We build driving and flight training rigs for simulator centres, and customers now ask for full motion under a complete cockpit with screens.
We need a six-axis motion simulator on a Stewart platform, with one seat.

1. Volume: 60 a year.
2. Payload: 250 kg, counting rider, seat, controls and screens.
3. Travel from mid height, one axis at a time: 240 mm each way in surge and sway, 150 mm in heave, 12 degrees in roll and pitch, 20 degrees in yaw.
4. Cues of 0.5 g along each axis with full payload, and 350 mm/s in heave.
5. Parked, it fits a bay 2.25 m wide, 2.15 m long and 1.95 m high. It weighs no more than 550 kg without payload. It stands indoors on concrete, which may be drilled.
6. Supply: single-phase 230 V, 2,100 W on average.
7. It takes side-mounted bucket seats 400 to 450 mm wide, with M8 holes 290 mm apart lengthwise. It takes a front-flange wheel base with four M8 holes on a 146 mm circle.
8. It carries three screens of up to 709 x 430 x 92 mm and 8 kg each, on VESA 75 or 100, with their edges meeting around the rider.
9. If the power fails, the platform stays where it is. The rider can stop it from the seat.
10. Routine greasing and the change of wearing parts are done with the platform in place.
11. Parts and labour: under 14,000 euros a machine. No budget for tooling that only pays off in thousands.
12. Our shop does general machine building: sheet metal, welding, machining, assembly and wiring. Regular suppliers cover castings, forgings, extrusions, mouldings, rubber, grinding, heat treatment, coating and circuit boards.

The designer's answer:

**Six motions under 1.95 m**

The bay's height is the hardest limit, because a seated rider, screens at eye level and six legs all stack up in it. Two choices bring the machine down.

First, the cockpit floor hangs between the upper joints. Parked, the joints lie 849 mm above the ground and the floor plate's underside at 668 mm. A floor on top of the outriggers, at 934 mm, would lift everything by 266 mm. The top of the screen clamps would go from 1.76 m to 2.03 m.

Second, each motor stands beside its leg. A motor in line adds 215 mm to an 810 mm leg. With 451 mm of lean in plan, the joint height rises from 673 mm to √(1025² − 451²) = 920 mm above the lower joint. That puts the clamps at 2.01 m, which also fails.

The lower joints sit on an 815 mm radius and the upper ones in pairs 100 mm apart, 695 mm out. Motor boxes included, the machine is 2.01 m wide. A wider stance would soon use up the bay.

Working leg length runs from 800 to 1100 mm. In heave that gives √(1100² − 451²) − √(800² − 451²) = 343 mm, so 171 mm each way. From that mid height, the same leg limits allow 283 mm of surge forwards and 305 mm back, 269 mm of sway, about 15 degrees of roll, 14 of pitch and 22 of yaw. A 300 mm stroke is enough.

**One leg, built six times**

I take 180 kg for the moving structure, an estimate, so 430 kg moves. At the bottom each leg carries 430 × 9.81 / (6 × 0.826) = 851 N, and 1.28 kN with 0.5 g upward. A 0.5 g sway cue is worse. With the common centre of mass some 110 mm above the joints, I estimate 2.3 kN on the worst leg at mid travel and 2.9 kN at the end of sway.

A 3.5 N m servo drives a 10 mm lead ball screw through 24 and 32 teeth, so the rod moves 7.5 mm per motor turn. At 88 % efficiency that is 2.58 kN rated and 7.74 kN at the 10.5 N m peak. The end-of-travel cue takes 3.9 N m for its thrust and, by my estimate, 1 N m more to spin up motor and screw. It passes the rating for a moment and stays under half of the peak. At 3000 rpm the leg runs at 375 mm/s. Heave is slowest at the top, where the leg stands steepest: 375 / 0.912 = 411 mm/s.

The belt sees 10.5 N m / 19.1 mm = 550 N, against its 600 N working pull. That margin is thin, so the controller must not exceed the peak torque. A ground screw would run more quietly, but the price aim points to a rolled one, and a cockpit doesn't need its accuracy.

A ball screw runs backwards under load. Each motor therefore has a spring-applied brake of 6 N m. Standing load asks for about 1 N m at mid travel and under 2 N m at the end of sway, so the platform stays put without power.

The screw turns in a back-to-back pair of angular contact bearings in a milled aluminium foot. The rod is a 45 mm chromed steel tube that slides over the screw. It runs in a lined bush at the top of an 85 mm steel cylinder, and a guide band on the piston steadies the other end. Rubber buffers stand 5 mm beyond each end of the working stroke.

Ball joints would be simpler than cardans, but large ones with this swing are dear and wear loose. I use crosses with 14 mm hardened pins in needle bearings. At peak thrust each pin takes 3.87 kN at 8.6 mm from the cross: 33,300 N mm / 269 mm³ = 124 MPa. The set screw's 12 mm groove, 4.4 mm further in, is weaker: at most 3870 × 13 / 169 = 298 MPa, where quenched and tempered 42CrMo4 yields at 750 MPa. The 2.9 kN cue, which repeats, gives 112 MPa there, against some 500 / 3 = 167 MPa in fatigue at a sharp notch. The upper knuckle's stub axle turns in two taper roller bearings. The leg also needs to twist about its own axis, and the rod does that freely in its tube.

**Plate instead of castings**

At 60 machines a year, patterns and dies for frames don't pay. Frame parts are laser-cut, folded and welded, and most joint parts are milled or turned from stock. Welded parts need flat edges to locate on and play where they meet machined ones. Each cockpit outrigger therefore goes over its 188 mm joint block with 1 mm free on each side. Stainless shims fill that, then dowels and M10 screws fix it.

The base is a box 83 mm high of 6 mm plate on ribs. A solid 20 mm slab 1.6 m across would weigh about 320 kg and leave too little of the 550 kg. At 0.5 g the machine pushes sideways with 2.1 kN. Friction at 0.3 under 725 kg gives the same 2.1 kN, so it would creep. Twelve M12 anchors hold it, at 2.1 kN / 12 = 0.18 kN each in shear; an M12 concrete screw carries several kN.

The cockpit frame is three steel box beams with 5 mm sides between a 4 mm floor and a 4 mm bottom plate, meeting the outriggers in 40 mm radius knees. Slotted aluminium rails and posts carry pedals, seat and wheel, because users move these. Seat brackets slide 16 mm each way and take seats from 394 to 458 mm wide.

The screens hang far from the joints, so weight there costs leg force. Their shell is 3 mm aluminium sheet. It isn't stiff enough to carry three screens alone, so one 8 mm aluminium rail runs behind all three. Four arms hold it, each of two 4 mm steel plates on 58 mm spacers. A single thick plate would be as strong in its own plane but floppy sideways.

**Power, leads and stopping**

Lifting 430 kg at 350 mm/s takes 4218 N × 0.35 / 0.88 = 1.7 kW. Six motors at full power would take far more than the supply gives, so the controller has to limit their sum.

Three cabinets under the deck drive two legs each. One central cabinet would mean longer motor leads. Each leg's leads run in one loop from the motor box to a socket on its cabinet, behind a window in the deck's skirt. A conduit up one rear leg, with a free loop ahead of it, serves the cockpit. The stop button sits on the post at the rider's right hand. It ramps the drives down, then the brakes fall.

**Building and servicing it**

The base is welded and coated, then takes brackets, cabinets and deck. Legs are built on the bench, retracted, and pinned to the brackets. The joint blocks go on, and the finished cockpit is lowered over them. Ties, shims and dowels follow, then arms and shell.

The belt comes out through its own lid while the leg stands in its joints. The cardans have grease nipples. The ball nut is greased through the breather's hole with the platform parked. That asks the fitter to turn each rod until the nut's nipple lines up, and then lock it.

**Check against the brief**

- Payload and 0.5 g: met in leg thrust, though hard sway draws on the motors' peak and not only on their rating. Frame stress, estimated under 70 MPa at the knees, is to be tested.
- Travel: met on each axis by leg length. The front motor boxes clear the cockpit by an estimated 36 mm, to be tested on the first machine.
- Heave speed: met, 411 mm/s at the slowest place.
- Bay: met, about 2.01 x 1.91 x 1.76 m.
- Mass: met, 475 kg.
- Supply: to be tested. It depends on the controller's power limit, and hard combined cues will be clipped.
- Seat and wheel base: met. The seat's holes lie 290 mm apart, and the wheel plate's four slots on a 2 × (56 + 17) = 146 mm circle. The seat will move by an estimated 2 mm in hard sway.
- Screens: partly missed. At full width and depth their edges meet. A side screen's middle then stands 110 + 709 / 2 = 465 mm from the shell's corner, and the brackets' slots, 30 mm each way, let it come to 460 mm; slots of 23 mm would leave a gap of 2 mm. Narrower or flatter screens still leave a gap: one of 609 x 60 mm would have to come another 98 mm toward the corner and 45 mm toward the rider. Before release the side brackets must reach further both ways, so that the edges meet at every size. The clamps grip only screens 410 to 430 mm high, and must be made to reach lower ones too. The smallest screen, and a bracket that reaches so far without letting it shake, have still to be worked out, as has the sway of 3 × 8 kg on rail and arms at 0.5 g.
- Holding and stopping: brake torque is sufficient; the stop circuit is to be tested. Holding after a torn belt is missed: it would free its leg, because the brake sits on the motor. Before release each foot must grow to take a spring-applied brake on the screw itself, which drops when the belt tears and adds to the price. It has to hold 2 × 32 / 24 = 2.7 N m at rest, and needs more to stop a leg that is moving when the belt tears; to match the motor's brake it takes 6 × 32 / 24 = 8 N m. Still to be worked out are what tells it that the belt has torn, as the encoder sits on the motor too, and its room: a leg 40 mm longer would lift the parked cockpit by 48 mm and change the travel.
- Service: partly missed. Greasing and belts are done in place, but a rod bush or wiper needs that leg's top joint opened and the platform propped. Before release the machine must get props that hold the platform safely, so that this too is done in place. Three of them would carry about 430 × 9.81 / 3 = 1.4 kN each. They can stand on the base plate between its long rib and side wall, but the outrigger's underside slopes by 15 degrees there, so a head that can't slip has still to be worked out.
- Price: not costed. Parts and labour must be added up before release. The rolled screws, stock servos, cut plate and lack of moulds or patterns serve it.

The model doesn't have the three changes due before release yet: it still has side brackets and clamps that suit only the largest screens, feet without a brake on the screw, and no props.

design.py (build123d, millimetres) builds the pieces and their assembly, and ends with product, the parts list, where each made piece names the folder of its shop programs. Its other words: bodies: what moves as one, the first standing still; joins: how the copies of a body hold; joints: a tree, each at 0 in the pose drawn; stops: copies that meet at the end of a range; loops: pins that close a linkage; couples: gears, screws, belts and cables; cables: drawn only; order: each copy with the way it comes from, and how far; show: about six seconds of the product at work; stands: false if it is held, hung or bolted down; mounted: what a wall, door or bench holds; carries: the load of its use; yearly: how many are made in a year; spec: the ratings, loads, sizes and flows of such a product; drives: what moves each axis; tools: tool points with their payload; tolerances: datums, sizes and fits that matter, by piece. Part 1 of 5:

FILE: design.py
"""Six-axis racing and flight simulator on a Stewart platform, parked with its legs almost retracted."""

from collections import defaultdict
from math import acos, asin, atan2, cos, degrees, hypot, radians, sin, sqrt, tan

from build123d import *


PITCH = {3: 0.5, 4: 0.7, 5: 0.8, 6: 1.0, 8: 1.25, 10: 1.5, 12: 1.75, 16: 1.5}
CLEAR = {3: 3.4, 4: 4.5, 5: 5.5, 6: 6.6, 8: 9, 10: 11, 12: 13.5}
NUT_HOLE = {3: 4.2, 4: 5.4, 5: 6.4, 6: 8.7}  # for press nuts
STUD_HOLE = 5
LEAD_IN = 0.5
CORE = {3: 2.5, 4: 3.3, 5: 4.2, 6: 5, 8: 6.8, 10: 8.5, 12: 10.2, 16: 14.5}

# ---- Hexapod
CORNERS = (270, 30, 150)  # the short sides of the base
TOWERS = (210, 330, 90)  # the outriggers of the cockpit, over the long sides of the base
LOWER_R, LOWER_ANGLE, LOWER_Z = 815, 22.3, 176  # lower joints, to each side of a corner
UPPER_R, UPPER_HALF = 695, 50  # upper joints, in pairs
LEG_MIN, STROKE, PARKED = 800, 300, 10
OVERRUN = 5  # from each end of the working stroke to its buffer
LEG = LEG_MIN + PARKED
MOTOR_ANGLE = 50  # in plan, from the leg's outrigger to its motor box
FORK_TILT, STUB_TILT = 45, 20

# ---- Cardans
FORK_GAP, EAR_T, EAR_R, THROAT = 48, 12, 16, 46
FORK_L, FORK_W, FORK_T = 106, 52, 12
FORK_BOLTS = [(x, y) for x in (-45, 45) for y in (-17.5, 17.5)]
THRUST_WASHER, END_PLAY = (14.3, 26, 1.5), 0.1  # between each ear and its cross or knuckle
CROSS_W, CROSS_T, CROSS_CUT = FORK_GAP - 2 * THRUST_WASHER[2] - END_PLAY, 28, 9
NEEDLE = (14, 20, 14)  # HK1414 RS, with its seal outward: bore, outside, width
NEEDLE_SEAT = NEEDLE[1] - 0.04
PIN_D, PIN_SOCKET = 13.99, 14  # h6, as the needles ask; the whole journal stands in its socket, held by a set screw in a groove
PIN_GRIP, PIN_HEAD, PIN_AF, PIN_GROOVE = THRUST_WASHER[2] + NEEDLE[2] + 0.3, 5, 19, (12, 5.2)
PIN_PROFILE = [(0, -PIN_SOCKET), (PIN_D - 1, -PIN_SOCKET), (PIN_D, 0.5 - PIN_SOCKET),
               *[(d, (s * PIN_GROOVE[1] - PIN_SOCKET) / 2) for d, s in ((PIN_D, -1), (PIN_GROOVE[0], -1), (PIN_GROOVE[0], 1), (PIN_D, 1))],
               (PIN_D, PIN_GRIP - 1), (PIN_D - 0.8, PIN_GRIP - 1), (PIN_D - 0.8, PIN_GRIP), (21.5, PIN_GRIP),
               (21.5, PIN_GRIP + PIN_HEAD - 1), (19.5, PIN_GRIP + PIN_HEAD), (0, PIN_GRIP + PIN_HEAD)]
PIN_LOCK_R, CROSS_PINS, KNUCKLE_PINS = (CROSS_W - PIN_SOCKET) / 2, (0, 90, 180, 270), (90, 270)
GREASE_WAY, GREASE_OUT, NIPPLE_THREAD = 3, (2, 7), 6  # from one nipple through each pin to its needles: bore, cross hole and its place

# ---- Upper joint: a knuckle on a stub axle; z runs from the joint's centre into the outrigger
TAPER = (30, 55, 17)  # 32006 X
TAPER_SEAT = TAPER[1] - 0.06
BLOCK_FACE, BLOCK_D, BLOCK_H, BLOCK_L, BLOCK_WEB_D, BLOCK_CUT = 60, 64, 76, 188, 48, 2
TAPER_SUNK = 4
TAPER_Z = (BLOCK_FACE + TAPER_SUNK, BLOCK_FACE + BLOCK_D - TAPER_SUNK - TAPER[2])
BLOCK_BOLTS, BLOCK_THREAD = [(y, z) for y in (-27, 27) for z in (14, 50)], 21
BLOCK_DOWEL, BLOCK_DOWEL_AT = (10, 20), (0, BLOCK_D / 2)
DOWEL_OVER, PULL_THREAD = 0.012, (6, 10)  # m6 in its reamed hole; size and depth of the thread in its outer end, which draws it out again
KNUCKLE_D, KNUCKLE_H, NECK_D, STUB_END = 54, 16, 36, 130
STUB_NUT = TAPER_Z[1] + TAPER[2]
JOURNAL_D, JOURNAL_LEAD = TAPER[0] - 0.013, 2  # g6, ground: the cones slide on over a 30 degree lead-in, and the nut sets their play
UNDERCUT_D, UNDERCUT_L, UNDERCUT_R = JOURNAL_D - 0.6, 2.5, 0.8  # DIN 509 E 0.8 x 0.3, at the shoulder
KNUCKLE_PROFILE = [(0, -KNUCKLE_H), (KNUCKLE_D - 8, -KNUCKLE_H), (KNUCKLE_D, 4 - KNUCKLE_H), (KNUCKLE_D, KNUCKLE_H - 2), (NECK_D, KNUCKLE_H + 10), (NECK_D, TAPER_Z[0]),
                   (UNDERCUT_D, TAPER_Z[0]), (UNDERCUT_D, TAPER_Z[0] + UNDERCUT_L - 1.1), (JOURNAL_D, TAPER_Z[0] + UNDERCUT_L), (JOURNAL_D, STUB_NUT - 2 - JOURNAL_LEAD),
                   (27.8, STUB_NUT - 2), (27.8, STUB_NUT + 1), (TAPER[0], STUB_NUT + 1), (TAPER[0], STUB_END - 1), (TAPER[0] - 2, STUB_END), (0, STUB_END)]
DUST_RING_PROFILE = [(NECK_D + 0.4, -3), (TAPER[1] + 1, -3), (TAPER[1] + 3, -2), (TAPER[1] + 3, 0), (TAPER_SEAT + 0.1, 0), (TAPER_SEAT + 0.1, 3), (TAPER[1] - 1, 3.5), (NECK_D + 0.4, 3.5)]
HUB_CAP_PROFILE = [(48, -3), (TAPER[1] - 1, -3), (TAPER_SEAT + 0.1, -2.5), (TAPER_SEAT + 0.1, 0), (TAPER[1] + 3, 0), (TAPER[1] + 3, 8), (TAPER[1] + 1, 9), (0, 9), (0, 7), (48, 7)]

# ---- Foot of the leg; z runs along the leg from the lower joint's centre, x toward the motor
LID_Z, LID_T, LID_SEAM, LID_END = THROAT + FORK_T, 8, 142, 168
FOOT_Z, ROOM_Z, MOTOR_Z, FOOT_TOP = LID_Z + LID_T, 102, 111, 137
FOOT_X0, FOOT_STEP, FOOT_END, FOOT_HALF, BOX_HALF = -52, 64, 174, 63, 58
TAPER_FROM, TAPER_TO = 60, 110  # the foot narrows to the width of the motor box
ROOM_X, ROOM_HALF, ROOM_R = (-34, 166), 42, 10  # the belt's room
THRUST = (20, 47, 14)  # 7204 B-2RS, a matched pair back to back: its faces are ground so that clamping the rings together gives the preload
SEAL, SEAL_SLEEVE = (28, 40, 7), (THRUST[0], 28, 13)  # it keeps the screw's grease from the bearings and the belt
THRUST_Z, THRUST_SHOULDER_D = 107, 41
FORK_PLATE_BOLTS, LID_BOLTS, GLAND_PLATE_BOLTS = ([(x, s * y) for x, y in rows for s in (-1, 1)] for rows in (((-40, 51), (52, 52)), ((76, 51), (128, 50)), ((152, 50),)))
BELT_WAY = (60, 44)  # in the fork plate, to pass a new belt under the screw's end
TIP_RELIEF, TIP_RELIEFS = 2, FORK_BOLTS[:2]  # over the tips of the fork's screws
TUBE_BOLTS = [(x, y) for x in (-39, 50) for y in (-48, 48)]
CAP_BOLTS = [(x, y) for x in (-21.5, 21.5) for y in (-21.5, 21.5)]
LEAD_X, LEAD_HALF, LEAD_SLOT = 155, 14, (158, 42, 11)  # glands in their plate, and the leads' slot: x, length, width
MOTOR_TEETH, SCREW_TEETH, BELT_W, BELT_T = 24, 32, 20, 1.7  # HTD 5M
MOTOR_X = 112.3  # for a belt of 365
PULLEY_D = {MOTOR_TEETH: 37.1, SCREW_TEETH: 49.8}
PULLEY_W, PULLEY_L, PULLEY_RIM = 25, 33.5, 55
PULLEY_Z = THRUST_Z - PULLEY_L
MOTOR_W, MOTOR_L, MOTOR_FLANGE, MOTOR_PILOT, MOTOR_SHAFT, MOTOR_SLIDE = 80, 215, 12, 70, 19, 2  # servo with an 80 mm flange
MOTOR_BOLTS = [(x, y) for x in (-31.8, 31.8) for y in (-31.8, 31.8)]
KEY_W, KEY_L, KEY_SUNK, KEY_Z = 6, 20, 3.5, 90  # DIN 6885 A
PLUG_Z, PLUG_H = (150, 185), 16  # power and encoder plugs on the motor, from its flange

# ---- Cylinder
TUBE_D, TUBE_BORE, TUBE_TOP, FLANGE_T = 85, 75, 598, 8
TUBE_L = TUBE_TOP - FOOT_TOP
GLAND_THREAD, GLAND_IN, GLAND_OUT, BOSS_D = 78, 20, 39, 56
TUBE_PROFILE = [(TUBE_BORE + 1, 0), (TUBE_D, 0), (TUBE_D, TUBE_L), (GLAND_THREAD, TUBE_L), (GLAND_THREAD, TUBE_L - GLAND_IN - 1), (GLAND_THREAD + 0.6, TUBE_L - GLAND_IN - 1),
                (GLAND_THREAD + 0.6, TUBE_L - GLAND_IN - 4), (TUBE_BORE, TUBE_L - GLAND_IN - 4), (TUBE_BORE, 0.5)]
ROD_D, ROD_BORE, ROD_FOOT, ROD_HEAD, ROD_THREAD_L = 45, 32, 40, 35, 18
CHROME = 0.015
ROD_GROUND = ROD_D - 0.04 - 2 * CHROME  # plated, it is 45 f7, as the ISO 3547 bush asks in its H7 seat
BUSH, WIPER, BUSH_Z = (ROD_D + 0.06, 50, 30), (ROD_D, 52, 6), 3
FOOT_BUFFER, GLAND_BUFFER, BUFFER_ROOM = (34, 73, 10), (47, 65, 10), 69
GLAND_PROFILE = [(BUFFER_ROOM, -GLAND_IN), (GLAND_THREAD - 2, -GLAND_IN), (GLAND_THREAD, 1 - GLAND_IN), (GLAND_THREAD, -3), (GLAND_THREAD - 2.4, -3), (GLAND_THREAD - 2.4, 0),
                 (TUBE_D, 0), (TUBE_D, 4), (TUBE_D - 4, 6), (BOSS_D, 6), (BOSS_D, GLAND_OUT - 0.5), (BOSS_D - 1, GLAND_OUT), (WIPER[1] + 0.8, GLAND_OUT), (WIPER[1], GLAND_OUT - 0.4),
                 (WIPER[1], GLAND_OUT - WIPER[2]), (BUSH[1] + 0.8, GLAND_OUT - WIPER[2]), (BUSH[1], GLAND_OUT - WIPER[2] - 0.4), (BUSH[1], BUSH_Z), (ROD_D + 1, BUSH_Z),
                 (ROD_D + 1, GLAND_BUFFER[2] - GLAND_IN), (BUFFER_ROOM, GLAND_BUFFER[2] - GLAND_IN)]
SPANNER_D, SPANNER_Z = 5, 24  # two holes in the boss, for a pin spanner
CAP_T, CAP_NIP = 8, 0.4  # the cap stands clear of the housing, so that its screws clamp the outer rings
CAP_PROFILE = [(SEAL[1] + 1, -2), (THRUST[1] - 1, -2), (THRUST[1] - 0.1, -1.5), (THRUST[1] - 0.1, CAP_NIP), (TUBE_BORE - 0.1, CAP_NIP), (TUBE_BORE - 0.1, CAP_T - 0.5),
               (TUBE_BORE - 1.1, CAP_T), (SEAL[0] + 4, CAP_T), (SEAL[0] + 4, SEAL[2] - 1), (SEAL[1], SEAL[2] - 1), (SEAL[1], -1.5)]
SCREW_D, LEAD, SCREW_END, SCREW_TOP, TIP_D, TIP_L = 25, 10, 67, 562, 12, 16.4
NUT_D, NUT_L, NUT_FLANGE, NUT_FLANGE_T, NUT_PCD = 40, 85, 62, 12, 51  # SFU2510
NUT_BOLTS = [(NUT_PCD / 2 * cos(radians(a)), NUT_PCD / 2 * sin(radians(a))) for a in (45, 90, 135, 225, 270, 315)]
SHOE = (28, 72, 8)  # under the nut's flange; it meets the lower buffer with its whole face
PISTON_D, PISTON_FACE, NUT_THREAD = TUBE_BORE - 0.8, SHOE[2] + NUT_FLANGE_T, 17
PISTON_LOW = FOOT_TOP + CAP_T + FOOT_BUFFER[2]
PISTON_L, PISTON_Z = TUBE_TOP - GLAND_IN - STROKE - 2 * OVERRUN - PISTON_LOW, PISTON_LOW + OVERRUN + PARKED
BAND, BAND_Z, BAND_GAP = (72, TUBE_BORE - 0.08, 25), 40, 20  # the air above the piston passes between the tape's ends
NUT_PORT = 67.5  # the nut's own nipple, at that angle in its flange
# Parked, the nut's nipple stands behind the breather, which is unscrewed to grease it. The threads of the rod start anywhere, so on the built leg
# the rod is turned on its head, by half a turn at most, until the nipple shows in that hole; a jam nut keeps it there.
JAM_NUT, JAM_GAP = (ROD_HEAD, 52, 8), 4  # KM7, and the room between it and the head
SPIGOT_L = JAM_GAP + JAM_NUT[2] + ROD_THREAD_L
BREATHER_D, BREATHER_Z, NIPPLE_Z = 12, PISTON_Z + PISTON_FACE - NUT_FLANGE_T / 2, 555
PISTON_NECK, SET_SCREW_DROP = 64, 9  # set screws lock both of the rod's threads, which carry the screw's torque
PISTON_PROFILE = [(NUT_D + 1.1, PISTON_FACE), (PISTON_D - 1, PISTON_FACE), (PISTON_D, PISTON_FACE + 0.5), (PISTON_D, BAND_Z), (BAND[0], BAND_Z), (BAND[0], BAND_Z + BAND[2]),
                  (PISTON_D, BAND_Z + BAND[2]), (PISTON_D, BAND_Z + BAND[2] + 6), (PISTON_NECK, BAND_Z + BAND[2] + 11), (PISTON_NECK, PISTON_L - 0.5), (PISTON_NECK - 1, PISTON_L),
                  (ROD_FOOT, PISTON_L), (ROD_FOOT, PISTON_L - 15), (NUT_D + 0.1, PISTON_L - 15), (NUT_D + 0.1, PISTON_FACE + 0.5)]
STEADY_L = 16
STEADY_PROFILE = [(TIP_D + 0.1, 0), (ROD_BORE - 2.4, 0), (ROD_BORE - 0.4, 1), (ROD_BORE - 0.4, STEADY_L - 1), (ROD_BORE - 2.4, STEADY_L), (TIP_D + 0.1, STEADY_L)]
HEAD_DROP, HEAD_L, HEAD_BAR = 106, 40, 65  # the block on the rod, from the upper joint's centre
ROD_L = LEG - HEAD_DROP - JAM_GAP - JAM_NUT[2] - PISTON_Z - PISTON_L
ROD_PROFILE = [(ROD_BORE + 1, -ROD_THREAD_L), (ROD_FOOT - 2, -ROD_THREAD_L), (ROD_FOOT, 1 - ROD_THREAD_L), (ROD_FOOT, -3), (ROD_FOOT - 2.2, -3), (ROD_FOOT - 2.2, 0), (ROD_GROUND, 0),
               (ROD_GROUND, ROD_L - 2), (ROD_D - 1.4, ROD_L), (ROD_HEAD, ROD_L), (ROD_HEAD, ROD_L - ROD_THREAD_L - 1), (ROD_HEAD + 0.6, ROD_L - ROD_THREAD_L - 1),
               (ROD_HEAD + 0.6, ROD_L - ROD_THREAD_L - 4), (ROD_BORE, ROD_L - ROD_THREAD_L - 4), (ROD_BORE, 0.5 - ROD_THREAD_L)]
HEAD_PROFILE = [(0, -SPIGOT_L), (ROD_HEAD - 2, -SPIGOT_L), (ROD_HEAD, 1 - SPIGOT_L), (ROD_HEAD, -3), (ROD_HEAD - 2.2, -3), (ROD_HEAD - 2.2, 0),
                (HEAD_BAR, 0), (HEAD_BAR, HEAD_L), (0, HEAD_L)]
HEAD_BOLTS = [(y, z) for y in (-12, 12) for z in (10, 30)]
HEAD_DOWEL, HEAD_DOWELS = (6, 20), [(y, HEAD_L / 2) for y in (-17, 17)]  # they hold the two cheeks' bearings in line

# ---- Motor box
SKIN_T, BOX_X, BOX_TOP, BOX_CURL, BAR_W = 2, 180, 360, 12, 16
BOX_BARS = [(BOX_X - BAR_W / 2, BOX_TOP - BAR_W / 2), (FOOT_STEP + SKIN_T + BAR_W / 2, BOX_TOP - BAR_W / 2), (BOX_X - BAR_W / 2, 122), (BOX_X - BAR_W / 2, 215)]
BAR_BACK, BAR_TOP = 41, 33  # cross holes of the bars, from the middle
BOX_SCREWS = [(139, 103), (139, 78), (165, 78)]
FRONT_LUG, FRONT_LUG_W = (92, 150), 20  # a lug on each side of the box's front takes a screw here
CHEEK_SCREWS = [(x, z) for x in (-9, 29) for z in (76, 108)]
CHEEK_SLOPE_SCREWS = [(33, 78), (33, 103)]  # along the narrowing flank
BACK_SCREWS = [(y, z) for y in (-30, 30) for z in (76, 108)]
CHEEK_TOP, CHEEK_ANGLE = FOOT_TOP + 2, degrees(atan2(FOOT_HALF - BOX_HALF, TAPER_TO - TAPER_FROM))
VENT_X, VENT_Z, VENT_STEP, VENT_ROWS = 92, 186, (20, 21), 7

# ---- Base; x runs from the middle toward a short side or a long side
PAD_T, WALL_H, BASE_T = 8, 69, 6
BASE_Z = PAD_T + WALL_H + BASE_T
SHORT_R, SHORT_HALF, CHAMFER_L = 772, 274, 82
LONG_START = (SHORT_R - CHAMFER_L * sin(radians(30)), SHORT_HALF + CHAMFER_L * cos(radians(30)))
LONG_R, LONG_HALF = LONG_START[0] / 2 + LONG_START[1] * cos(radians(30)), LONG_START[0] * cos(radians(30)) - LONG_START[1] / 2
CROSS_RIB_R, LONG_RIB_R, RIB_T = 640, 560, 4
PAD_LOBES, PAD_R = [(800, 229), (716, 400)], 46
BRACKET_T, BRACKET_FOOT_T, SEAT_T = 6, 8, 10
BRACKET_FOOT = [(767, 192), (767, 272), (731, 335), (668, 335), (668, 192)]
BRACKET_BOLTS = [(752, 206), (682, 206), (682, 320)]
BRACKET_FRONT, BRACKET_BACK, BRACKET_END = 752, 712, 246  # its walls
DECK_T, UNDERLAY_T, POST_H = 3, 2, 80
DECK_Z = BASE_Z + POST_H + UNDERLAY_T
DECK_SHORT, DECK_LONG, DECK_HOLE = 650, 548, 160
DECK_HEX, DECK_PITCH, DECK_FIELD = 44, 58, (140, 410)
DECK_WINDOW, DECK_GRIP = (115, 52), (500, 40, 32)  # in the skirt: half width, height; a finger hole across each seam: place, length, width
STEP_POSTS = [(x, y) for x in (476, 628) for y in (-180, 180)]
DECK_POSTS = [(150, 0), *STEP_POSTS]
STEP_R, STEP_W, STEP_D, STEP_Z, STEP_T, STEP_LIP, STAND_HALF, STAND_FOOT = 552, 270, 150, 318, 3, 30, 54, 205
SOCKET_HALF, SOCKET_Z, CONDUIT_D = 70, 33, 17  # the legs plug into their cabinet through the deck's window: to each side, and height
CORNER_COVER, CORNER_COVER_T, CORNER_SCREWS = (736, 66, 360), 3, [(755, 146), (715, 138)]  # middle, depth and length
TRANSPORT_BOLTS, TRANSPORT_HOLE = [(730, y) for y in (-90, 0, 90)], 17  # under that cover, for a transport wheel

# ---- Electrics
CABINET_R, CABINET_L, CABINET_W, TRAY_T, COVER_T = 365, 300, 385, 3, 1.5
TRAY_H = POST_H - COVER_T
TRAY_BOLTS = [(x, y) for x in (-132, 132) for y in (-174, 174)]
CABINET_WINDOW = (244, 326)
COVER_SCREWS, COVER_DROP = (-110, 110), 14
BOARD_L, BOARD_W, BOARD_T, BOARD_LIFT = 160, 120, 1.6, 12
BOARD_AT = [(52, -82), (52, 82)]
BOARD_HOLES = [(x, y) for x in (-75, 75) for y in (-55, 55)]
MODULE, MODULE_AT, MODULE_ROWS = (44.4, 22, 5.4), (-20, -15.6), 25.2  # SDIP-25L, between the board and the tray
MODULE_SCREWS, MODULE_ACCESS = [(x, 0.8) for x in (-19.65, 19.65)], 7
MODULE_PINS, MODULE_PIN_HOLE = [(x, -MODULE_ROWS / 2) for x in (-20.7, -16, -11.3, -6.6, -0.1, 6.4, 11.1, 15.8, 20.5)], 1.5  # its power pins
MOTOR_PLUG, ENCODER_PLUG, PLUG_TOP = (-20, -52), (66, -4), 12  # middles of the upright plugs on a board, and their height
LINK_PLUG, RESISTOR_PLUG, SUPPLY_PLUG, BRAKE_PLUG, BUS_IN, BUS_OUT = (-60, 48), (-73, -38), (50, -53), (63, -53), (58, 53), (58, 44)
SUPPLY_AT, FILTER_AT, RECTIFIER_AT, RESISTOR_AT = (-78, -108), (-85, -22), (-85, 56), (-72, 118)
SUPPLY_HOLES, FILTER_HOLES, RESISTOR_HOLES = [(0, -47), (0, 47)], [(-32, 0), (32, 0)], [(0, -36), (0, 36)]
FAN_X, FAN_Z, FAN_W, FAN_T = -55, 41, 60, 15
FAN_HOLES = [(x, y) for x in (-25, 25) for y in (-25, 25)]
GROMMET, REAR_GROMMET = (18, 24), (22, 28)  # bore and hole; to each side, and height
TRAY_STUD, TRAY_EARTH = (60, 24), (-200, 60)  # earth studs in the rear wall, and in the base behind it
SOCKET_HOLE, LEG_SOCKETS = 25.4, [(y, SOCKET_Z) for y in (-SOCKET_HALF, SOCKET_HALF)]  # in the front wall, with their terminals inside the cabinet
MOTOR_STUDS, LID_STUD = [(y + 36, z - 6) for y, z in LEG_SOCKETS], (0, 52)  # inside that wall, for each motor's earth and for the cover's lead
CABINET_COVER_STUD = (121, -160)  # far from the tray's, so that the lead lets the cover be lifted and set aside

# ---- Input panel; x runs from the middle of the base toward the front
PANEL_R, PANEL_L, PANEL_W, PANEL_H, PANEL_T = 690, 330, 134, 72, 2
PANEL_BOLTS = [(-60, -20), (-192, 45), (-192, -45)]
PANEL_SCREWS = [(-16, 28), (-16, 14), (20 - PANEL_L, 28)]
SWITCH_AT, INLET_AT = (30, 42), (-28, 36)
INLET, INLET_HOLES = (32, 24, 20), [(-21, 0), (21, 0)]  # IEC 60320 C20
SIDE_Z, SIDE_NOTCH = 22, (-63, 74, 33)  # height of what is reached from the sides; middle, length and height of the cover's notch
BUS_SOCKET, STOP_SOCKET, GUARD_SOCKET, EARTH_BOLT, MAINS_FUSE = -40, -64, -88, -38, -63  # three on the left side, two on the right
MAINS_GROMMET, SIGNAL_GROMMET, EARTH_STUDS, PANEL_EARTH = (38, 44), (-40, 35), [(-2, 44), (38, 20)], (-368, 76)
PANEL_STUD, PANEL_COVER_STUD = (-170, 52), (-305, 52)  # in the floor and in the cover, for the cover's earth lead
CONTACTOR_AT, CONTACTOR_HOLES = (-110, 36), [(-35, 0), (35, 0)]
CONTROL_AT, CONTROL_HOLES = (-142, -28), [(-37, 0), (37, 0)]  # the stop circuit's own 24 V
RELAY_AT, RELAY_HOLES = (-257, 0), [(0, -54), (0, 54)]

# ---- Stop button at the rider's right hand, and the umbilical to the cockpit
STOP_Z, STOP_BOX, STOP_FOOT, STOP_HOLES, STOP_GLAND = 1090, (68, 106, 44), 4, [(0, -64), (0, 64)], (-22, -67, 22)
UMBILICAL_D, UMBILICAL_LEG, CLIP_Z, CLIP_ANGLE, CLIP_W = 28, 5, (285, 455), 140, 15
CLIP_R, ANCHOR_T, ANCHOR_EYE = (TUBE_D + UMBILICAL_D) / 2 + 2, 2, (28, UMBILICAL_D / 2 + 2)
BASE_ANCHOR, UMBILICAL_EARTH = (560, -92), (470, -60)  # in the frame of the rear left corner
RAIL_ANCHOR, FLOOR_STUDS = 270, [(-140, 215), (-270, -80)]  # where the umbilical ends on the left rail; studs for the earth leads from the base and to the shell

# ---- Cockpit frame; x runs from the middle toward an outrigger
KEEL_Z, FLOOR_Z, FLOOR_T, TOWER_Z, PLATE_T = 574, 668, 4, 929, 5
RAIL_Z = FLOOR_Z + FLOOR_T
SHIM_T = 1  # on each side of a joint block and of an arm's foot; ground or exchanged to suit the welded, folded and coated pieces
TOWER_HALF, TOWER_R, TOWER_NOSE = BLOCK_L / 2 + SHIM_T, 395, 658
KNEE_R, SLIP = 40, 0.2  # between a beam and its outrigger; floor and cap run on between the two sides there, and close the box
KNEE_START, KNEE_TOP, KNEE_HALF = TOWER_R - KNEE_R, FLOOR_Z + KNEE_R, TOWER_HALF - SLIP
SIDE_HOLES, DRAIN_HOLE = [(475, 754), (505, 754)], (425, 613)  # spare holes in an outrigger's sides
SLOPE = [(448, KEEL_Z), (570, 815)]  # the windowed face
TOWER_CHIN, CHIN_R = [(620, 828), (TOWER_NOSE, 902)], 15
SLOPE_L, SLOPE_ANGLE = hypot(SLOPE[1][0] - SLOPE[0][0], SLOPE[1][1] - SLOPE[0][1]), degrees(atan2(SLOPE[1][1] - SLOPE[0][1], SLOPE[1][0] - SLOPE[0][0]))
TIE_W, TIES, TIE_HOLE, TIE_THREAD, WINDOWED_HALF, WINDOWED_T = 20, (22, 119, 250), 72, 12, 104, 3
NOSE_SPACER, NOSE_SPACER_D = (647, 918), 12
ARM_SEAT_R, ARM_SEAT_Z = 474, (800, 845, 890)
CAP_R, CAP_OFFSET = (572, 632), 50  # bolt holes on top of an outrigger
FACE_SCREWS = [(s * y, z) for y, z in ((86, 908), (73, 828), (86, 790)) for s in (-1, 1)]
FACE_WINDOWS = [(150, 56, 872), (150, 100, 765)]  # width, height, middle
KEEL_FROM, KEEL_TO, APRON_Y = (-130, -196), (-175, -860), -300
KEEL_HOLE, KEEL_COVER, KEEL_COVER_T, KEEL_SCREW = 130, (108, 36), 2, (97, 26)
RAIL_X, RAIL_FRONT, RAIL_REAR, PROFILE_W, SLOT_W, SLOT_LIP = 200, -900, 300, 40, 8.2, 4.3
RAIL_BOLTS = (-855, -650, -420, -60, 260)
FLOOR_FRONT = -880  # floor and rails end where the front motor boxes clear them in every pose, buffer to buffer
PEDAL_Y, PEDAL_HALF, PEDAL_Z, PEDAL_BOLTS, PEDAL_LIP = (-1000, -620), 216, 727, (-875, -670), 176
PEDAL_SLOTS, PEDAL_RIB_H = [(-960, -895), (-855, -780), (-765, -690)], 34  # rows of slots, from and to; a rib is welded under each pair of bolts
SEAT_Y, SEAT_HALF, SEAT_TOP, SEAT_BEARER = (-200, 90), 219, 865, (100, 6)
SEAT_BRACKET_T, SEAT_BRACKET_R = 6, 8  # gauge and inside radius: the brackets take the rider's sway in bending
SEAT_SLIDE = 16  # each bracket, in and out: seats 394 to 458 wide
POST_X, POST_Y, POST_TOP = 246, -410, 1330
REAR_POST_X, REAR_POST_Y = 314, -170
GUSSET_BOLTS, GUSSET_X = (720, 862, 908), 284
WHEEL_Z, WHEEL_HALF, WHEEL_H, WHEEL_HOLE, CROSSBAR_H = 1226, 81, 136, 112, 104
WHEEL_BOLTS, WHEEL_PIVOT, WHEEL_FACE, WHEEL_TILT = [(108, -30), (108, 30)], 47, 73, 15  # pivot and face stand so far behind the crossbar
LEVER_Z, LEVER_STUD, LUG_L = 14, 16, 34
SHELF_Z, SHELF_END = 1242, 596

# ---- Screen shell and its arms
SHELL_Y, SHELL_Z, SHELL_HALF, WING_L, WING_ANGLE, SHELL_T = -660, 1535, 439, 687, 60, 3
BELT_HALF, FACET_L, FACET_ANGLE, BRIM = 101, 98, 18, 44
SHELL_WINDOW = (72, 44, 56)  # width, height, and middle along the facet
MOUNT_Z, MOUNT_STEP, SCREEN_RAIL = 1550, 24, (86, 8)
CLAMP_X, WING_CLAMPS, CLAMP_W, CLAMP_SCREWS = 292, (118, 600), 46, [(-12, 13), (12, 13)]
CLAMP_TAIL, CLAMP_KNEE, CLAMP_RISE, CLAMP_ARM = 44, 22, 21, (30, 121)  # cranked to pass over screens 410 to 430 high
JAW, JAW_SLOT, JAW_AT = (20, 20), (67, 113), 104  # a rubber jaw slides along the arm onto the screen's front edge
WING_SLOTS, WING_SCREW_Z = (74, 187, 490, 525, 625, 667), 1568
STRAP_SCREWS = [(18, 22), (18, 78)]
BADGE_HEX, BADGE_PITCH, BADGE_Z, BADGE_LIFT = 46, 58.5, 1562, 12
BADGE_SCREWS = [(x, z) for x in (-178, 178) for z in (1460, 1612)]
BADGE_CENTRE, BADGE_CENTRE_SCREWS = (128, 100), [(x, y) for x in (-BADGE_PITCH, BADGE_PITCH) for y in (-45, 45)]
HATCH_SCREWS, HATCH_HOLE, HATCH_TIES = [(x, y) for x in (-75, 75) for y in (24, 84)], ((0, 50), 56), [(x, y) for x in (-107, 107) for y in (70, 86)]
HATCH_SLIT = ((0, 88), 128, 6)  # flat leads pass here with the hatch on
CREASE_RELIEF, SEAM_SLOT_X = 5, 417  # a notch where each fold meets a corner of the shell; a slot across the seam
WING_HATCH = sum(WING_CLAMPS) / 2
SPARE_SCREWS, SPARE_FACET_SCREWS = [(s * 290, -90) for s in (-1, 1)], [(s * x, 22) for s in (-1, 1) for x in (290, 396)]  # they take loudspeaker brackets
VESA_BOLTS, VESA_LIFT = [(x, z) for x in (-135, 135) for z in (-10, 28)], 5  # they go in from outside, through slots that set each screen's height
SHELL_STUDS, SHELL_EARTH = [(136, 76), (136, -72)], (340, -58)  # for the lead between the shell's two parts, and the one from the cockpit
ARM_T, ARM_GAP, ARM_BAR, SPACER_D, SPACER_THREAD, SHIM_W = 4, 58, 12.5, 15, 18, 20
MOUNT_PLAY = 0.3  # for the coat on the shell's mounts, where the arms' plates are free to spring
FRONT_ARM_X, FRONT_ARM_ANGLE = 262, 17
# Each arm by its bolts, outer chord and inner chord, from the shell down: out from the shell's face, and height.
FRONT_ARM = [((38, 1577), (38, 1523)), ((196, 1343), (144, 1321)), ((90, 1033), (-12, 1088)), ((-305, 782), (-305, 908))]
SIDE_ARM = [((26, 1577), (26, 1523)), ((103, 1425), (47, 1396)), ((80, 1153), (1, 1200)), ((-17, 981), (-142, 981))]
SIDE_ARM_FOOT = [(-44, 954), (-88, 954), (-138, 954)]


# ---------------------------------------------------------------- features

ON = (Align.CENTER, Align.CENTER, Align.MIN)
UNDER = (Align.CENTER, Align.CENTER, Align.MAX)
COS30 = cos(radians(30))


def turn(point, angle):
    """A point of the plan, turned about the origin."""
    c, s = cos(radians(angle)), sin(radians(angle))
    return (point[0] * c - point[1] * s, point[0] * s + point[1] * c)


def both(points):
    """Half an outline, closed by its image across the x axis."""
    return [*points, *[(x, -y) for x, y in reversed(points) if y]]


def shape(points, radius=0, mode=Mode.ADD):
    """A polygon in the sketch, with round corners."""
    if sum(a[0] * b[1] - a[1] * b[0] for a, b in zip(points, [*points[1:], points[0]])) < 0:
        points = points[::-1]
    face = Face(Wire.make_polygon([(*p, 0) for p in points]))
    add(face.fillet_2d(radius, face.vertices()) if radius else face, mode=mode)


def holes(points, d):
    with Locations(*points):
        Circle(d / 2, mode=Mode.SUBTRACT)


def slots(points, length, width, angle=0):
    with Locations(*points):
        SlotOverall(length, width, rotation=angle, mode=Mode.SUBTRACT)


def windows(points, width, height, radius):
    with Locations(*points):
        RectangleRounded(width, height, radius, mode=Mode.SUBTRACT)


def lathe(profile, mode=Mode.ADD):
    """A solid about Z from its (diameter, z) outline."""
    revolve(Face(Wire.make_polygon([(d / 2, 0, z) for d, z in profile])), Axis.Z, mode=mode)


def bore(plane, points, d, depth):
    """Flat-bottomed holes that go in against the plane's normal."""
    with Locations(*[plane.location * Pos(*p) for p in points]):
        Cylinder(d / 2, depth, align=UNDER, mode=Mode.SUBTRACT)


def lead_in(plane, d):
    """A chamfer at the mouth of a bore."""
    with Locations(plane):
        Cone(d / 2, d / 2 + LEAD_IN, LEAD_IN, align=UNDER, mode=Mode.SUBTRACT)


def tapped(plane, points, size, depth):
    """Blind threads, with the core hole three pitches deeper."""
    bore(plane, points, size, depth)
    bore(plane, points, CORE[size], depth + 3 * PITCH[size])


def reamed(plane, points, dowel, grip):
    """Blind holes for dowels that stand out by grip."""
    bore(plane, points, dowel[0], dowel[1] - grip + 1)


def fold(plane, a, b, angle, t, r):
    """The plane of a flange that is folded from the edge a to b of a sheet on this plane.
    The flange lies left of that edge, and a positive angle folds it up."""
    a, b = plane.from_local_coords(a), plane.from_local_coords(b)
    along = (b - a).normalized()
    axis = Axis(a + plane.z_dir * (t + r), along) if angle > 0 else Axis(a - plane.z_dir * r, -along)
    return Plane(axis.position + (a - axis.position).rotate(Axis((0, 0, 0), axis.direction), abs(angle)), along, plane.z_dir.rotate(Axis((0, 0, 0), axis.direction), abs(angle))), axis


def bend(plane, a, b, angle, t, r=None):
    """Adds that fold to the part, and gives the flange's plane: x along the edge from a, y away from it."""
    flange, axis = fold(plane, a, b, angle, t, r or t)
    a, b, up = plane.from_local_coords(a), plane.from_local_coords(b), plane.z_dir * t
    revolve(Face(Wire.make_polygon([a, b, b + up, a + up])), axis, abs(angle))
    return flange


def setback(angle, radius):
    """From the start of a bend to the corner of its faces."""
    return radius * tan(radians(angle / 2))


def tab(length, height, radius=4):
    """A flange's outline with two round corners."""
    face = Face(Wire.make_polygon([(0, 0, 0), (length, 0, 0), (length, height, 0), (0, height, 0)]))
    add(face.fillet_2d(radius, face.vertices().group_by(Axis.Y)[-1]))


def below(z):
    return Plane((0, 0, z), (1, 0, 0), (0, 0, -1))


def upright(origin, heading):
    """An upright plane whose x points along that heading in plan, and whose y points up."""
    return Plane(origin, (*turn((1, 0), heading), 0), (*turn((0, -1), heading), 0))


# ---------------------------------------------------------------- the hexapod's frames

def leg_frames(tower, hand):
    """For one leg: the frames of its cylinder, its rod and its knuckle."""
    lower = Vector(*turn((LOWER_R, 0), tower + hand * (60 - LOWER_ANGLE)), LOWER_Z)
    upper = Vector(*turn((UPPER_R, hand * UPPER_HALF), tower), UPPER_Z)
    along, motor = (upper - lower).normalized(), Vector(*turn((1, 0), tower + hand * MOTOR_ANGLE))
    stub = Vector(*turn((-cos(radians(STUB_TILT)), 0), tower), sin(radians(STUB_TILT)))
    pin = stub.cross(along).normalized()
    return Plane(lower, motor - along * motor.dot(along), along), Plane(lower, pin, along), Plane(upper, pin, stub)


LEG_PLAN = (Vector(*turn((LOWER_R, 0), 60 - LOWER_ANGLE)) - Vector(UPPER_R, UPPER_HALF)).length
UPPER_Z = LOWER_Z + sqrt(LEG**2 - LEG_PLAN**2)
FORK_PLACE = Rot(0, FORK_TILT, 0) * Rot(0, 0, 90)  # the fixed fork in its leg's frame
SEAT = Plane(leg_frames(60, -1)[0].location * FORK_PLACE * Pos(0, 0, -LID_Z - SEAT_T))  # underside of a bracket's seat, in its corner's frame
BLOCK = Plane((UPPER_R, 0, UPPER_Z), (0, 1, 0), (-cos(radians(STUB_TILT)), 0, sin(radians(STUB_TILT)))).offset(BLOCK_FACE)  # in its outrigger's frame


def under_seat(x, y):
    """Height of a bracket's seat above its foot plate."""
    o, n = SEAT.origin, SEAT.z_dir
    return o.Z - ((x - o.X) * n.X + (y - o.Y) * n.Y) / n.Z - BASE_Z - BRACKET_FOOT_T


# ---------------------------------------------------------------- cardans and upper joints

def make_cardan_fork():
    with BuildPart() as part:
        with BuildSketch(Plane.XY.offset(-LID_Z)):
            RectangleRounded(FORK_L, FORK_W, 6)
            holes(FORK_BOLTS, CLEAR[8])
        extrude(amount=FORK_T)
        for x in (FORK_GAP / 2, -FORK_GAP / 2 - EAR_T):
            with BuildSketch(Plane.YZ.offset(x)):
                Rectangle(2 * EAR_R, THROAT, align=(Align.CENTER, Align.MAX))
                Circle(EAR_R)
                holes([(0, 0)], NEEDLE_SEAT)
            extrude(amount=EAR_T)
        for side in (Plane.YZ, -Plane.YZ):
            lead_in(side.offset(FORK_GAP / 2 + EAR_T), NEEDLE_SEAT)
    return part.part


def pin_flats(headings):
    return [upright((0, 0, 0), heading).offset(CROSS_W / 2) for heading in headings]


def pin_locks(headings):
    return around([(0, PIN_LOCK_R)], headings)


def pin_seats(headings, depth):
    """One bore takes each pair of pivot pins, and their grease between them. Set screws and nipple go into the face that lies so deep under them."""
    flats = pin_flats(headings)
    for flat in flats[:len(flats) // 2]:
        bore(flat, [(0, 0)], NEEDLE[0], CROSS_W)
    for flat in flats:
        lead_in(flat, NEEDLE[0])
    bore(below(-depth), pin_locks(headings), 5, depth)
    bore(below(-depth), [(0, 0)], 6, depth)


def make_cardan_cross():
    with BuildPart() as part:
        with BuildSketch() as plan:
            Rectangle(CROSS_W, CROSS_W)
            chamfer(plan.vertices(), CROSS_CUT)
        extrude(amount=CROSS_T / 2, both=True)
        pin_seats(CROSS_PINS, CROSS_T / 2)
    return part.part


def make_pivot_pin():
    with BuildPart() as part:
        lathe(PIN_PROFILE)
        with BuildSketch(Plane.XY.offset(PIN_GRIP)):
            Circle(PIN_AF)
            RegularPolygon(PIN_AF / 2, 6, major_radius=False, mode=Mode.SUBTRACT)
        extrude(amount=PIN_HEAD, mode=Mode.SUBTRACT)
        bore(below(-PIN_SOCKET), [(0, 0)], GREASE_WAY, PIN_SOCKET + sum(GREASE_OUT))
        bore(radial(PIN_D, GREASE_OUT[1]), [(0, 0)], GREASE_OUT[0], PIN_D / 2)
    return part.part


def make_knuckle():
    with BuildPart() as part:
        lathe(KNUCKLE_PROFILE)
        fillet(part.edges().filter_by(GeomType.CIRCLE).filter_by_position(Axis.Z, TAPER_Z[0], TAPER_Z[0]).sort_by(SortBy.RADIUS)[0], UNDERCUT_R)
        Box(CROSS_W, 2 * KNUCKLE_D, 2 * STUB_END + 2, mode=Mode.INTERSECT)
        pin_seats(KNUCKLE_PINS, KNUCKLE_H)
    return part.part


BLOCK_ENDS = [upright((0, 0, 0), heading).offset(BLOCK_L / 2) for heading in (90, 270)]
BLOCK_NIPPLES = [upright((x, BLOCK_H / 2, BLOCK_D / 2), 180) for x in (-UPPER_HALF, UPPER_HALF)]  # underneath, between each pair of bearings


def make_joint_block():
    centres = [(-UPPER_HALF, 0), (UPPER_HALF, 0)]
    with BuildPart() as part:
        Box(BLOCK_L, BLOCK_H, BLOCK_D, align=ON)
        chamfer(part.edges().filter_by(Axis.Z), BLOCK_CUT)
        bore(Plane.XY.offset(BLOCK_D), centres, BLOCK_WEB_D, BLOCK_D)
        for face in (Plane.XY.offset(BLOCK_D), -Plane.XY):
            bore(face, centres, TAPER_SEAT, TAPER_SUNK + TAPER[2])
        chamfer([e for e in part.edges().filter_by(GeomType.CIRCLE) if e.arc_center.Z in (0, BLOCK_D)], LEAD_IN)
        for end in BLOCK_ENDS:
            tapped(end, BLOCK_BOLTS, 10, BLOCK_THREAD)
            reamed(end, [BLOCK_DOWEL_AT], BLOCK_DOWEL, SHIM_T + PLATE_T)
        for seat in BLOCK_NIPPLES:
            bore(seat, [(0, 0)], 6, NIPPLE_THREAD)
            bore(seat, [(0, 0)], CORE[6], BLOCK_H / 2)
    return part.part


def make_dust_ring():
    with BuildPart() as part:
        lathe(DUST_RING_PROFILE)
    return part.part


def make_hub_cap():
    with BuildPart() as part:
        lathe(HUB_CAP_PROFILE)
    return part.part


HEAD_FLATS = [upright((0, 0, 0), heading).offset(FORK_GAP / 2) for heading in KNUCKLE_PINS]


def make_rod_head():
    with BuildPart() as part:
        lathe(HEAD_PROFILE)
        Box(FORK_GAP, FORK_GAP, 3 * HEAD_L, mode=Mode.INTERSECT)
        for flat in HEAD_FLATS:
            tapped(flat, HEAD_BOLTS, 8, 15)
            reamed(flat, HEAD_DOWELS, HEAD_DOWEL, HEAD_DOWEL[1] / 2)
    return part.part


def make_rod_cheek():
    shoulder = HEAD_L - HEAD_DROP
    with BuildPart() as part:
        with BuildSketch():
            shape([(-FORK_GAP / 2, -HEAD_DROP), (FORK_GAP / 2, -HEAD_DROP), (FORK_GAP / 2, shoulder), (EAR_R, 0), (-EAR_R, 0), (-FORK_GAP / 2, shoulder)])
            Circle(EAR_R)
            holes([(0, 0)], NEEDLE_SEAT)
            holes(shifted((0, -HEAD_DROP), HEAD_BOLTS), CLEAR[8])
            holes(shifted((0, -HEAD_DROP), HEAD_DOWELS), HEAD_DOWEL[0])
        extrude(amount=EAR_T)
        lead_in(Plane.XY.offset(EAR_T), NEEDLE_SEAT)
    return part.part


# ---------------------------------------------------------------- actuator

def foot_outline(start=FOOT_X0, end=FOOT_END):
    corners = [start, *[x for x in (TAPER_FROM, TAPER_TO) if start < x < end], end]
    return both([(x, FOOT_HALF - (min(max(x, TAPER_FROM), TAPER_TO) - TAPER_FROM) * tan(radians(CHEEK_ANGLE))) for x in corners])


def flank(hand, x, y, angle=0):
    """A plane on a flank of the foot, with its x toward the motor; its y is z times -hand."""
    return Plane((x, hand * y, 0), (*turn((1, 0), -hand * angle), 0), (*turn((0, hand), -hand * angle), 0))


def on_flank(hand, points):
    return [(x, -hand * z) for x, z in points]


FLANKS = [((0, FOOT_HALF), CHEEK_SCREWS), ((TAPER_FROM, FOOT_HALF, CHEEK_ANGLE), CHEEK_SLOPE_SCREWS), ((0, BOX_HALF), BOX_SCREWS)]
FOOT_BACK = upright((FOOT_X0, 0, 0), 270)


def make_foot_housing():
    top, seat, bottom = Plane.XY.offset(FOOT_TOP), Plane.XY.offset(MOTOR_Z), below(FOOT_Z)
    with BuildPart() as part:
        with BuildSketch(Plane.XY.offset(FOOT_Z)):
            shape(foot_outline())
        extrude(amount=FOOT_TOP - FOOT_Z)
        with Locations((FOOT_STEP, 0, MOTOR_Z)):
            Box(FOOT_END, 2 * FOOT_HALF, FOOT_TOP, align=(Align.MIN, Align.CENTER, Align.MIN), mode=Mode.SUBTRACT)
        with BuildSketch(Plane.XY.offset(FOOT_Z)):
            with Locations((sum(ROOM_X) / 2, 0)):
                RectangleRounded(ROOM_X[1] - ROOM_X[0], 2 * ROOM_HALF, ROOM_R)
        extrude(amount=ROOM_Z - FOOT_Z, mode=Mode.SUBTRACT)
        with BuildSketch(seat):  # the motor slides in these slots to tension the belt
            with Locations((MOTOR_X, 0)):
                SlotCenterToCenter(2 * MOTOR_SLIDE, MOTOR_PILOT + 0.2)
                with Locations(*MOTOR_BOLTS):
                    SlotCenterToCenter(2 * MOTOR_SLIDE, CLEAR[6])
            with Locations((LEAD_SLOT[0], 0)):
                SlotOverall(*LEAD_SLOT[1:], rotation=90)
        extrude(amount=ROOM_Z - MOTOR_Z, mode=Mode.SUBTRACT)
        bore(top, [(0, 0)], THRUST_SHOULDER_D, FOOT_TOP - ROOM_Z)
        bore(top, [(0, 0)], THRUST[1], FOOT_TOP - THRUST_Z)
        chamfer(part.edges().filter_by(GeomType.CIRCLE).group_by(Axis.Z)[-1], LEAD_IN)
        tapped(top, CAP_BOLTS, 5, 10)
        tapped(top, TUBE_BOLTS, 8, 20)
        tapped(bottom, FORK_PLATE_BOLTS + LID_BOLTS + GLAND_PLATE_BOLTS, 6, 14)
        bore(bottom, TIP_RELIEFS, CLEAR[8], TIP_RELIEF)
        tapped(FOOT_BACK, BACK_SCREWS, 4, 9)
        for hand in (-1, 1):
            for where, points in FLANKS:
                tapped(flank(hand, *where), on_flank(hand, points), 4, 9)
    return part.part


def make_fork_plate():
    with BuildPart() as part:
        with BuildSketch():
            shape(foot_outline(end=FOOT_STEP), 3)
            holes(FORK_PLATE_BOLTS, CLEAR[6])
            holes(FORK_BOLTS, 8)
            windows([(0, 0)], *BELT_WAY, 8)
        extrude(amount=LID_T)
    return part.part


def make_belt_lid():
    """It comes off for the belt while the leg stands in its joints."""
    with BuildPart() as part:
        with BuildSketch():
            shape(foot_outline(FOOT_STEP + 0.5, LID_SEAM), 3)
            holes(LID_BOLTS, CLEAR[6])
        extrude(amount=LID_T)
    return part.part


def make_gland_plate():
    """It stays on the motor's two leads."""
    with BuildPart() as part:
        with BuildSketch():
            shape(foot_outline(LID_SEAM + 0.5, LID_END), 3)
            holes(GLAND_PLATE_BOLTS, CLEAR[6])
            holes([(LEAD_X, -LEAD_HALF), (LEAD_X, LEAD_HALF)], 16)
        extrude(amount=LID_T)
    return part.part


def make_bearing_cap():
    with BuildPart() as part:
        lathe(CAP_PROFILE)
        with Locations(*[(*p, CAP_T) for p in CAP_BOLTS]):
            CounterSinkHole(CLEAR[5] / 2, 5.6, counter_sink_angle=90)
    return part.part


def buffer(inside, outside, t):
    with BuildPart() as part:
        with BuildSketch():
            Circle(outside / 2)
            holes([(0, 0)], inside)
        extrude(amount=t)
    return part.part


def make_foot_buffer():
    return buffer(*FOOT_BUFFER)


def make_gland_buffer():
    return buffer(*GLAND_BUFFER)


def radial(d, z, heading=0):
    """A plane that touches a round face of that diameter."""
    return upright((0, 0, z), heading + 90).offset(d / 2)


PISTON_LOCK, ROD_LOCK = radial(PISTON_NECK, PISTON_L - SET_SCREW_DROP), radial(ROD_D, ROD_L - SET_SCREW_DROP)
NUT_NIPPLE = radial(NUT_FLANGE, NUT_FLANGE_T / 2, NUT_PORT)
TUBE_BREATHER, TUBE_NIPPLE = (radial(TUBE_D, z - FOOT_TOP, 180) for z in (BREATHER_Z, NIPPLE_Z))
SPANNER_SEATS = [radial(BOSS_D, SPANNER_Z, heading) for heading in (90, 270)]


def make_piston():
    with BuildPart() as part:
        lathe(PISTON_PROFILE)
        bore(PISTON_LOCK, [(0, 0)], 6, 14)
        tapped(below(PISTON_FACE), NUT_BOLTS, 6, NUT_THREAD)
    return part.part

def make_piston_shoe():
    with BuildPart() as part:
        with BuildSketch():
            Circle(SHOE[1] / 2)
            holes([(0, 0)], SHOE[0])
        extrude(amount=SHOE[2])
        with Locations(*spots(below(0), NUT_BOLTS)):
            CounterSinkHole(CLEAR[6] / 2, 6.8, counter_sink_angle=90)
    return part.part


def make_screw_steady():
    with BuildPart() as part:
        lathe(STEADY_PROFILE)
    return part.part


def make_rod():
    with BuildPart() as part:
        lathe(ROD_PROFILE)
        bore(ROD_LOCK, [(0, 0)], 5, 6)
    return part.part


def make_cylinder_tube():
    with BuildPart() as part:
        lathe(TUBE_PROFILE)
        bore(TUBE_BREATHER, [(0, 0)], BREATHER_D, TUBE_D / 4)
        bore(TUBE_NIPPLE, [(0, 0)], 6, TUBE_D / 4)
    return part.part


def make_tube_flange():
    with BuildPart() as part:
        with BuildSketch():
            shape(both([(FOOT_X0, FOOT_HALF - 0.5), (FOOT_STEP - 2, FOOT_HALF - 0.5)]), 6)
            holes([(0, 0)], TUBE_D + 0.4)
            holes(TUBE_BOLTS, CLEAR[8])
        extrude(amount=FLANGE_T)
    return part.part


def make_rod_gland():
    with BuildPart() as part:
        lathe(GLAND_PROFILE)
        for seat in SPANNER_SEATS:
            bore(seat, [(0, 0)], SPANNER_D, BOSS_D / 4)
    return part.part


def make_box_side():
    vents = [(VENT_X + VENT_STEP[0] * (i + row % 2 / 2), VENT_Z + VENT_STEP[1] * row) for row in range(VENT_ROWS) for i in range(4 - row % 2)]
    star = [turn(p, a) for a in (90, 210, 330) for p in ((7, -1.7), (7, 1.7), turn((2, 0), 60))]
    x, top, low = BOX_X + SKIN_T, BOX_TOP + SKIN_T, LID_Z - SKIN_T
    with BuildPart() as part:
        with BuildSketch() as plan:
            shape([(TAPER_TO + 0.5, low), (x, low), (x, top), (FOOT_STEP, top), (FOOT_STEP, CHEEK_TOP + 0.5), (TAPER_TO + 0.5, CHEEK_TOP + 0.5)])
            fillet(plan.vertices().group_by(Axis.X)[-1].sort_by(Axis.Y)[0], BOX_CURL + SKIN_T)
            fillet(plan.vertices().group_by(Axis.Y)[-1], 2 * SKIN_T)
            holes([*BOX_BARS, *BOX_SCREWS, FRONT_LUG], CLEAR[4])
            with Locations(*vents):
                shape(star, mode=Mode.SUBTRACT)
        extrude(amount=SKIN_T)
    return part.part


def make_box_hood():
    """Back, top and lower curl of the motor box, in the leg's frame."""
    back = upright((BOX_X, 0, 0), 90)
    low, high = LID_Z + BOX_CURL, BOX_TOP - SKIN_T
    with BuildPart() as part:
        with BuildSketch(back):
            shape([(-BOX_HALF, low), (BOX_HALF, low), (BOX_HALF, high), (-BOX_HALF, high)])
            holes([(y, BOX_BARS[k][1]) for y in (-BAR_BACK, BAR_BACK) for k in (0, 2)], CLEAR[4])
        extrude(amount=SKIN_T)
        with BuildSketch(bend(back, (-BOX_HALF, high), (BOX_HALF, high), -90, SKIN_T)):
            tab(2 * BOX_HALF, BOX_X - SKIN_T - FOOT_STEP, 1)
            holes([(BOX_HALF + y, BOX_X - SKIN_T - x) for y in (-BAR_TOP, BAR_TOP) for x, _ in BOX_BARS[:2]], CLEAR[4])
        extrude(amount=SKIN_T)
        with BuildSketch(bend(back, (BOX_HALF, low), (-BOX_HALF, low), -90, SKIN_T, BOX_CURL)):
            tab(2 * BOX_HALF, 9, 2)
            windows([(BOX_HALF, 9)], 56, 16, 3)
        extrude(amount=SKIN_T)
    return part.part


def make_box_front():
    root, z, reach = BOX_HALF - 2 * SKIN_T, FRONT_LUG[1], FRONT_LUG[0] - FOOT_STEP - 2 * SKIN_T
    with BuildPart() as part:
        with BuildSketch():
            shape([(-BOX_HALF, MOTOR_Z + 1), (BOX_HALF, MOTOR_Z + 1), (BOX_HALF, BOX_TOP), (-BOX_HALF, BOX_TOP)], 1)
            holes([(y, BOX_BARS[1][1]) for y in (-BAR_BACK, BAR_BACK)], CLEAR[4])
            with Locations(*mirrored([(BOX_HALF, z)])):
                Rectangle(8 * SKIN_T, FRONT_LUG_W + 3 * SKIN_T, mode=Mode.SUBTRACT)
            with Locations((0, z)):
                Rectangle(2 * root, FRONT_LUG_W)
        extrude(amount=SKIN_T)
        for s in (-1, 1):
            with BuildSketch(bend(Plane.XY, (s * root, z + s * FRONT_LUG_W / 2), (s * root, z - s * FRONT_LUG_W / 2), -90, SKIN_T)):
                tab(FRONT_LUG_W, reach + 10)
                holes([(FRONT_LUG_W / 2, reach)], NUT_HOLE[4])
            extrude(amount=SKIN_T)
    return part.part


def make_box_bar():
    with BuildPart() as part:
        with BuildSketch(Plane.XZ):
            RectangleRounded(BAR_W, BAR_W, SKIN_T + 0.5)
        extrude(amount=BOX_HALF, both=True)
        for end in (Plane.XZ, -Plane.XZ):
            tapped(end.offset(BOX_HALF), [(0, 0)], 4, 9)
        bore(Plane.YZ.offset(BAR_W / 2), [(-BAR_BACK, 0), (BAR_BACK, 0)], 4, BAR_W)
        bore(Plane.XY.offset(BAR_W / 2), [(0, -BAR_TOP), (0, BAR_TOP)], 4, BAR_W)
    return part.part


def make_foot_cheek(hand=1):
    """The cover on a flank of the foot, in the leg's frame."""
    side, lead = flank(hand, 0, FOOT_HALF), setback(CHEEK_ANGLE, SKIN_T)
    low, high = sorted((-hand * LID_Z, -hand * CHEEK_TOP))
    with BuildPart() as part:
        with BuildSketch(side):
            shape([(FOOT_X0, low), (TAPER_FROM - lead, low), (TAPER_FROM - lead, high), (FOOT_X0, high)])
            holes(on_flank(hand, CHEEK_SCREWS), CLEAR[4])
        extrude(amount=SKIN_T)
        with BuildSketch(bend(side, (TAPER_FROM - lead, high), (TAPER_FROM - lead, low), -CHEEK_ANGLE, SKIN_T)):
            tab(high - low, TAPER_TO - TAPER_FROM - 0.5, 1)
            holes([(high - y, x - lead) for x, y in on_flank(hand, CHEEK_SLOPE_SCREWS)], CLEAR[4])
        extrude(amount=SKIN_T)
    return part.part


def make_foot_cheek_right():
    with BuildPart() as part:
        add(mirror(make_foot_cheek(), Plane.XZ, mode=Mode.PRIVATE))
    return part.part


def make_foot_back():
    with BuildPart() as part:
        with BuildSketch():
            shape(mirrored([(FOOT_HALF + SKIN_T, LID_Z), (FOOT_HALF + SKIN_T, CHEEK_TOP)]), 1)
            holes(BACK_SCREWS, CLEAR[4])
        extrude(amount=SKIN_T)
    return part.part


# ---------------------------------------------------------------- base

def around(points, headings):
    return [turn(p, a) for a in headings for p in points]


BASE_STUDS = [*around([(CABINET_R + TRAY_EARTH[0], TRAY_EARTH[1])], TOWERS), turn((PANEL_R + PANEL_EARTH[0], PANEL_EARTH[1]), CORNERS[0]), turn(UMBILICAL_EARTH, CORNERS[2])]


def make_base_plate():
    outline = around([(LONG_START[0], -LONG_START[1]), (SHORT_R, -SHORT_HALF), (SHORT_R, SHORT_HALF), LONG_START], (30, 150, 270))
    with BuildPart() as part:
        with BuildSketch():
            shape(outline, 10)
            holes([(0, 0)], DECK_HOLE)
            for heading in TOWERS:  # the cabinets are cooled from below
                with Locations(Rot(0, 0, heading)):
                    windows([(CABINET_R, 0)], *CABINET_WINDOW, 20)
            for heading in CORNERS:
                shape(around(both([(250, 20), (440, 130)]), [heading]), 15, Mode.SUBTRACT)
            holes(around(both(BRACKET_BOLTS), CORNERS), CLEAR[10])
            holes(around(DECK_POSTS, CORNERS), 6)
            holes(around([(CABINET_R + x, y) for x, y in TRAY_BOLTS], TOWERS), 6)
            holes(around(shifted((PANEL_R, 0), PANEL_NUTS[:4]), CORNERS[:1]), CLEAR[10])
            holes(BASE_STUDS, STUD_HOLE)
            holes(around([(PANEL_R + x, y) for x, y in PANEL_BOLTS], CORNERS[:1]), 5)
            holes([turn(BASE_ANCHOR, CORNERS[2])], 8)
            holes(around(both(CORNER_SCREWS), CORNERS), 6)
            holes(around(TRANSPORT_BOLTS, CORNERS), TRANSPORT_HOLE)
        extrude(amount=BASE_T)
    return part.part


def make_corner_cover():
    with BuildPart() as part:
        with BuildSketch():
            with Locations((CORNER_COVER[0], 0)):
                RectangleRounded(*CORNER_COVER[1:], 6)
            holes(both(CORNER_SCREWS), CLEAR[6])
        extrude(amount=CORNER_COVER_T)
    return part.part


def make_corner_wall():
    half = SHORT_HALF - setback(30, 2 * BASE_T)
    with BuildPart() as part:
        with BuildSketch():
            Rectangle(2 * half, WALL_H, align=(Align.CENTER, Align.MIN))
            shape([(-27, 54), (27, 54), (27, 40), (18, 32), (-18, 32), (-27, 40)], 2, Mode.SUBTRACT)  # takes the hook of a transport wheel
        extrude(amount=BASE_T)
        for a, b in (((half, WALL_H), (half, 0)), ((-half, 0), (-half, WALL_H))):
            with BuildSketch(bend(Plane.XY, a, b, -30, BASE_T)):
                Rectangle(WALL_H, CHAMFER_L - setback(30, 2 * BASE_T) - setback(30, BASE_T), align=Align.MIN)
            extrude(amount=BASE_T)
    return part.part
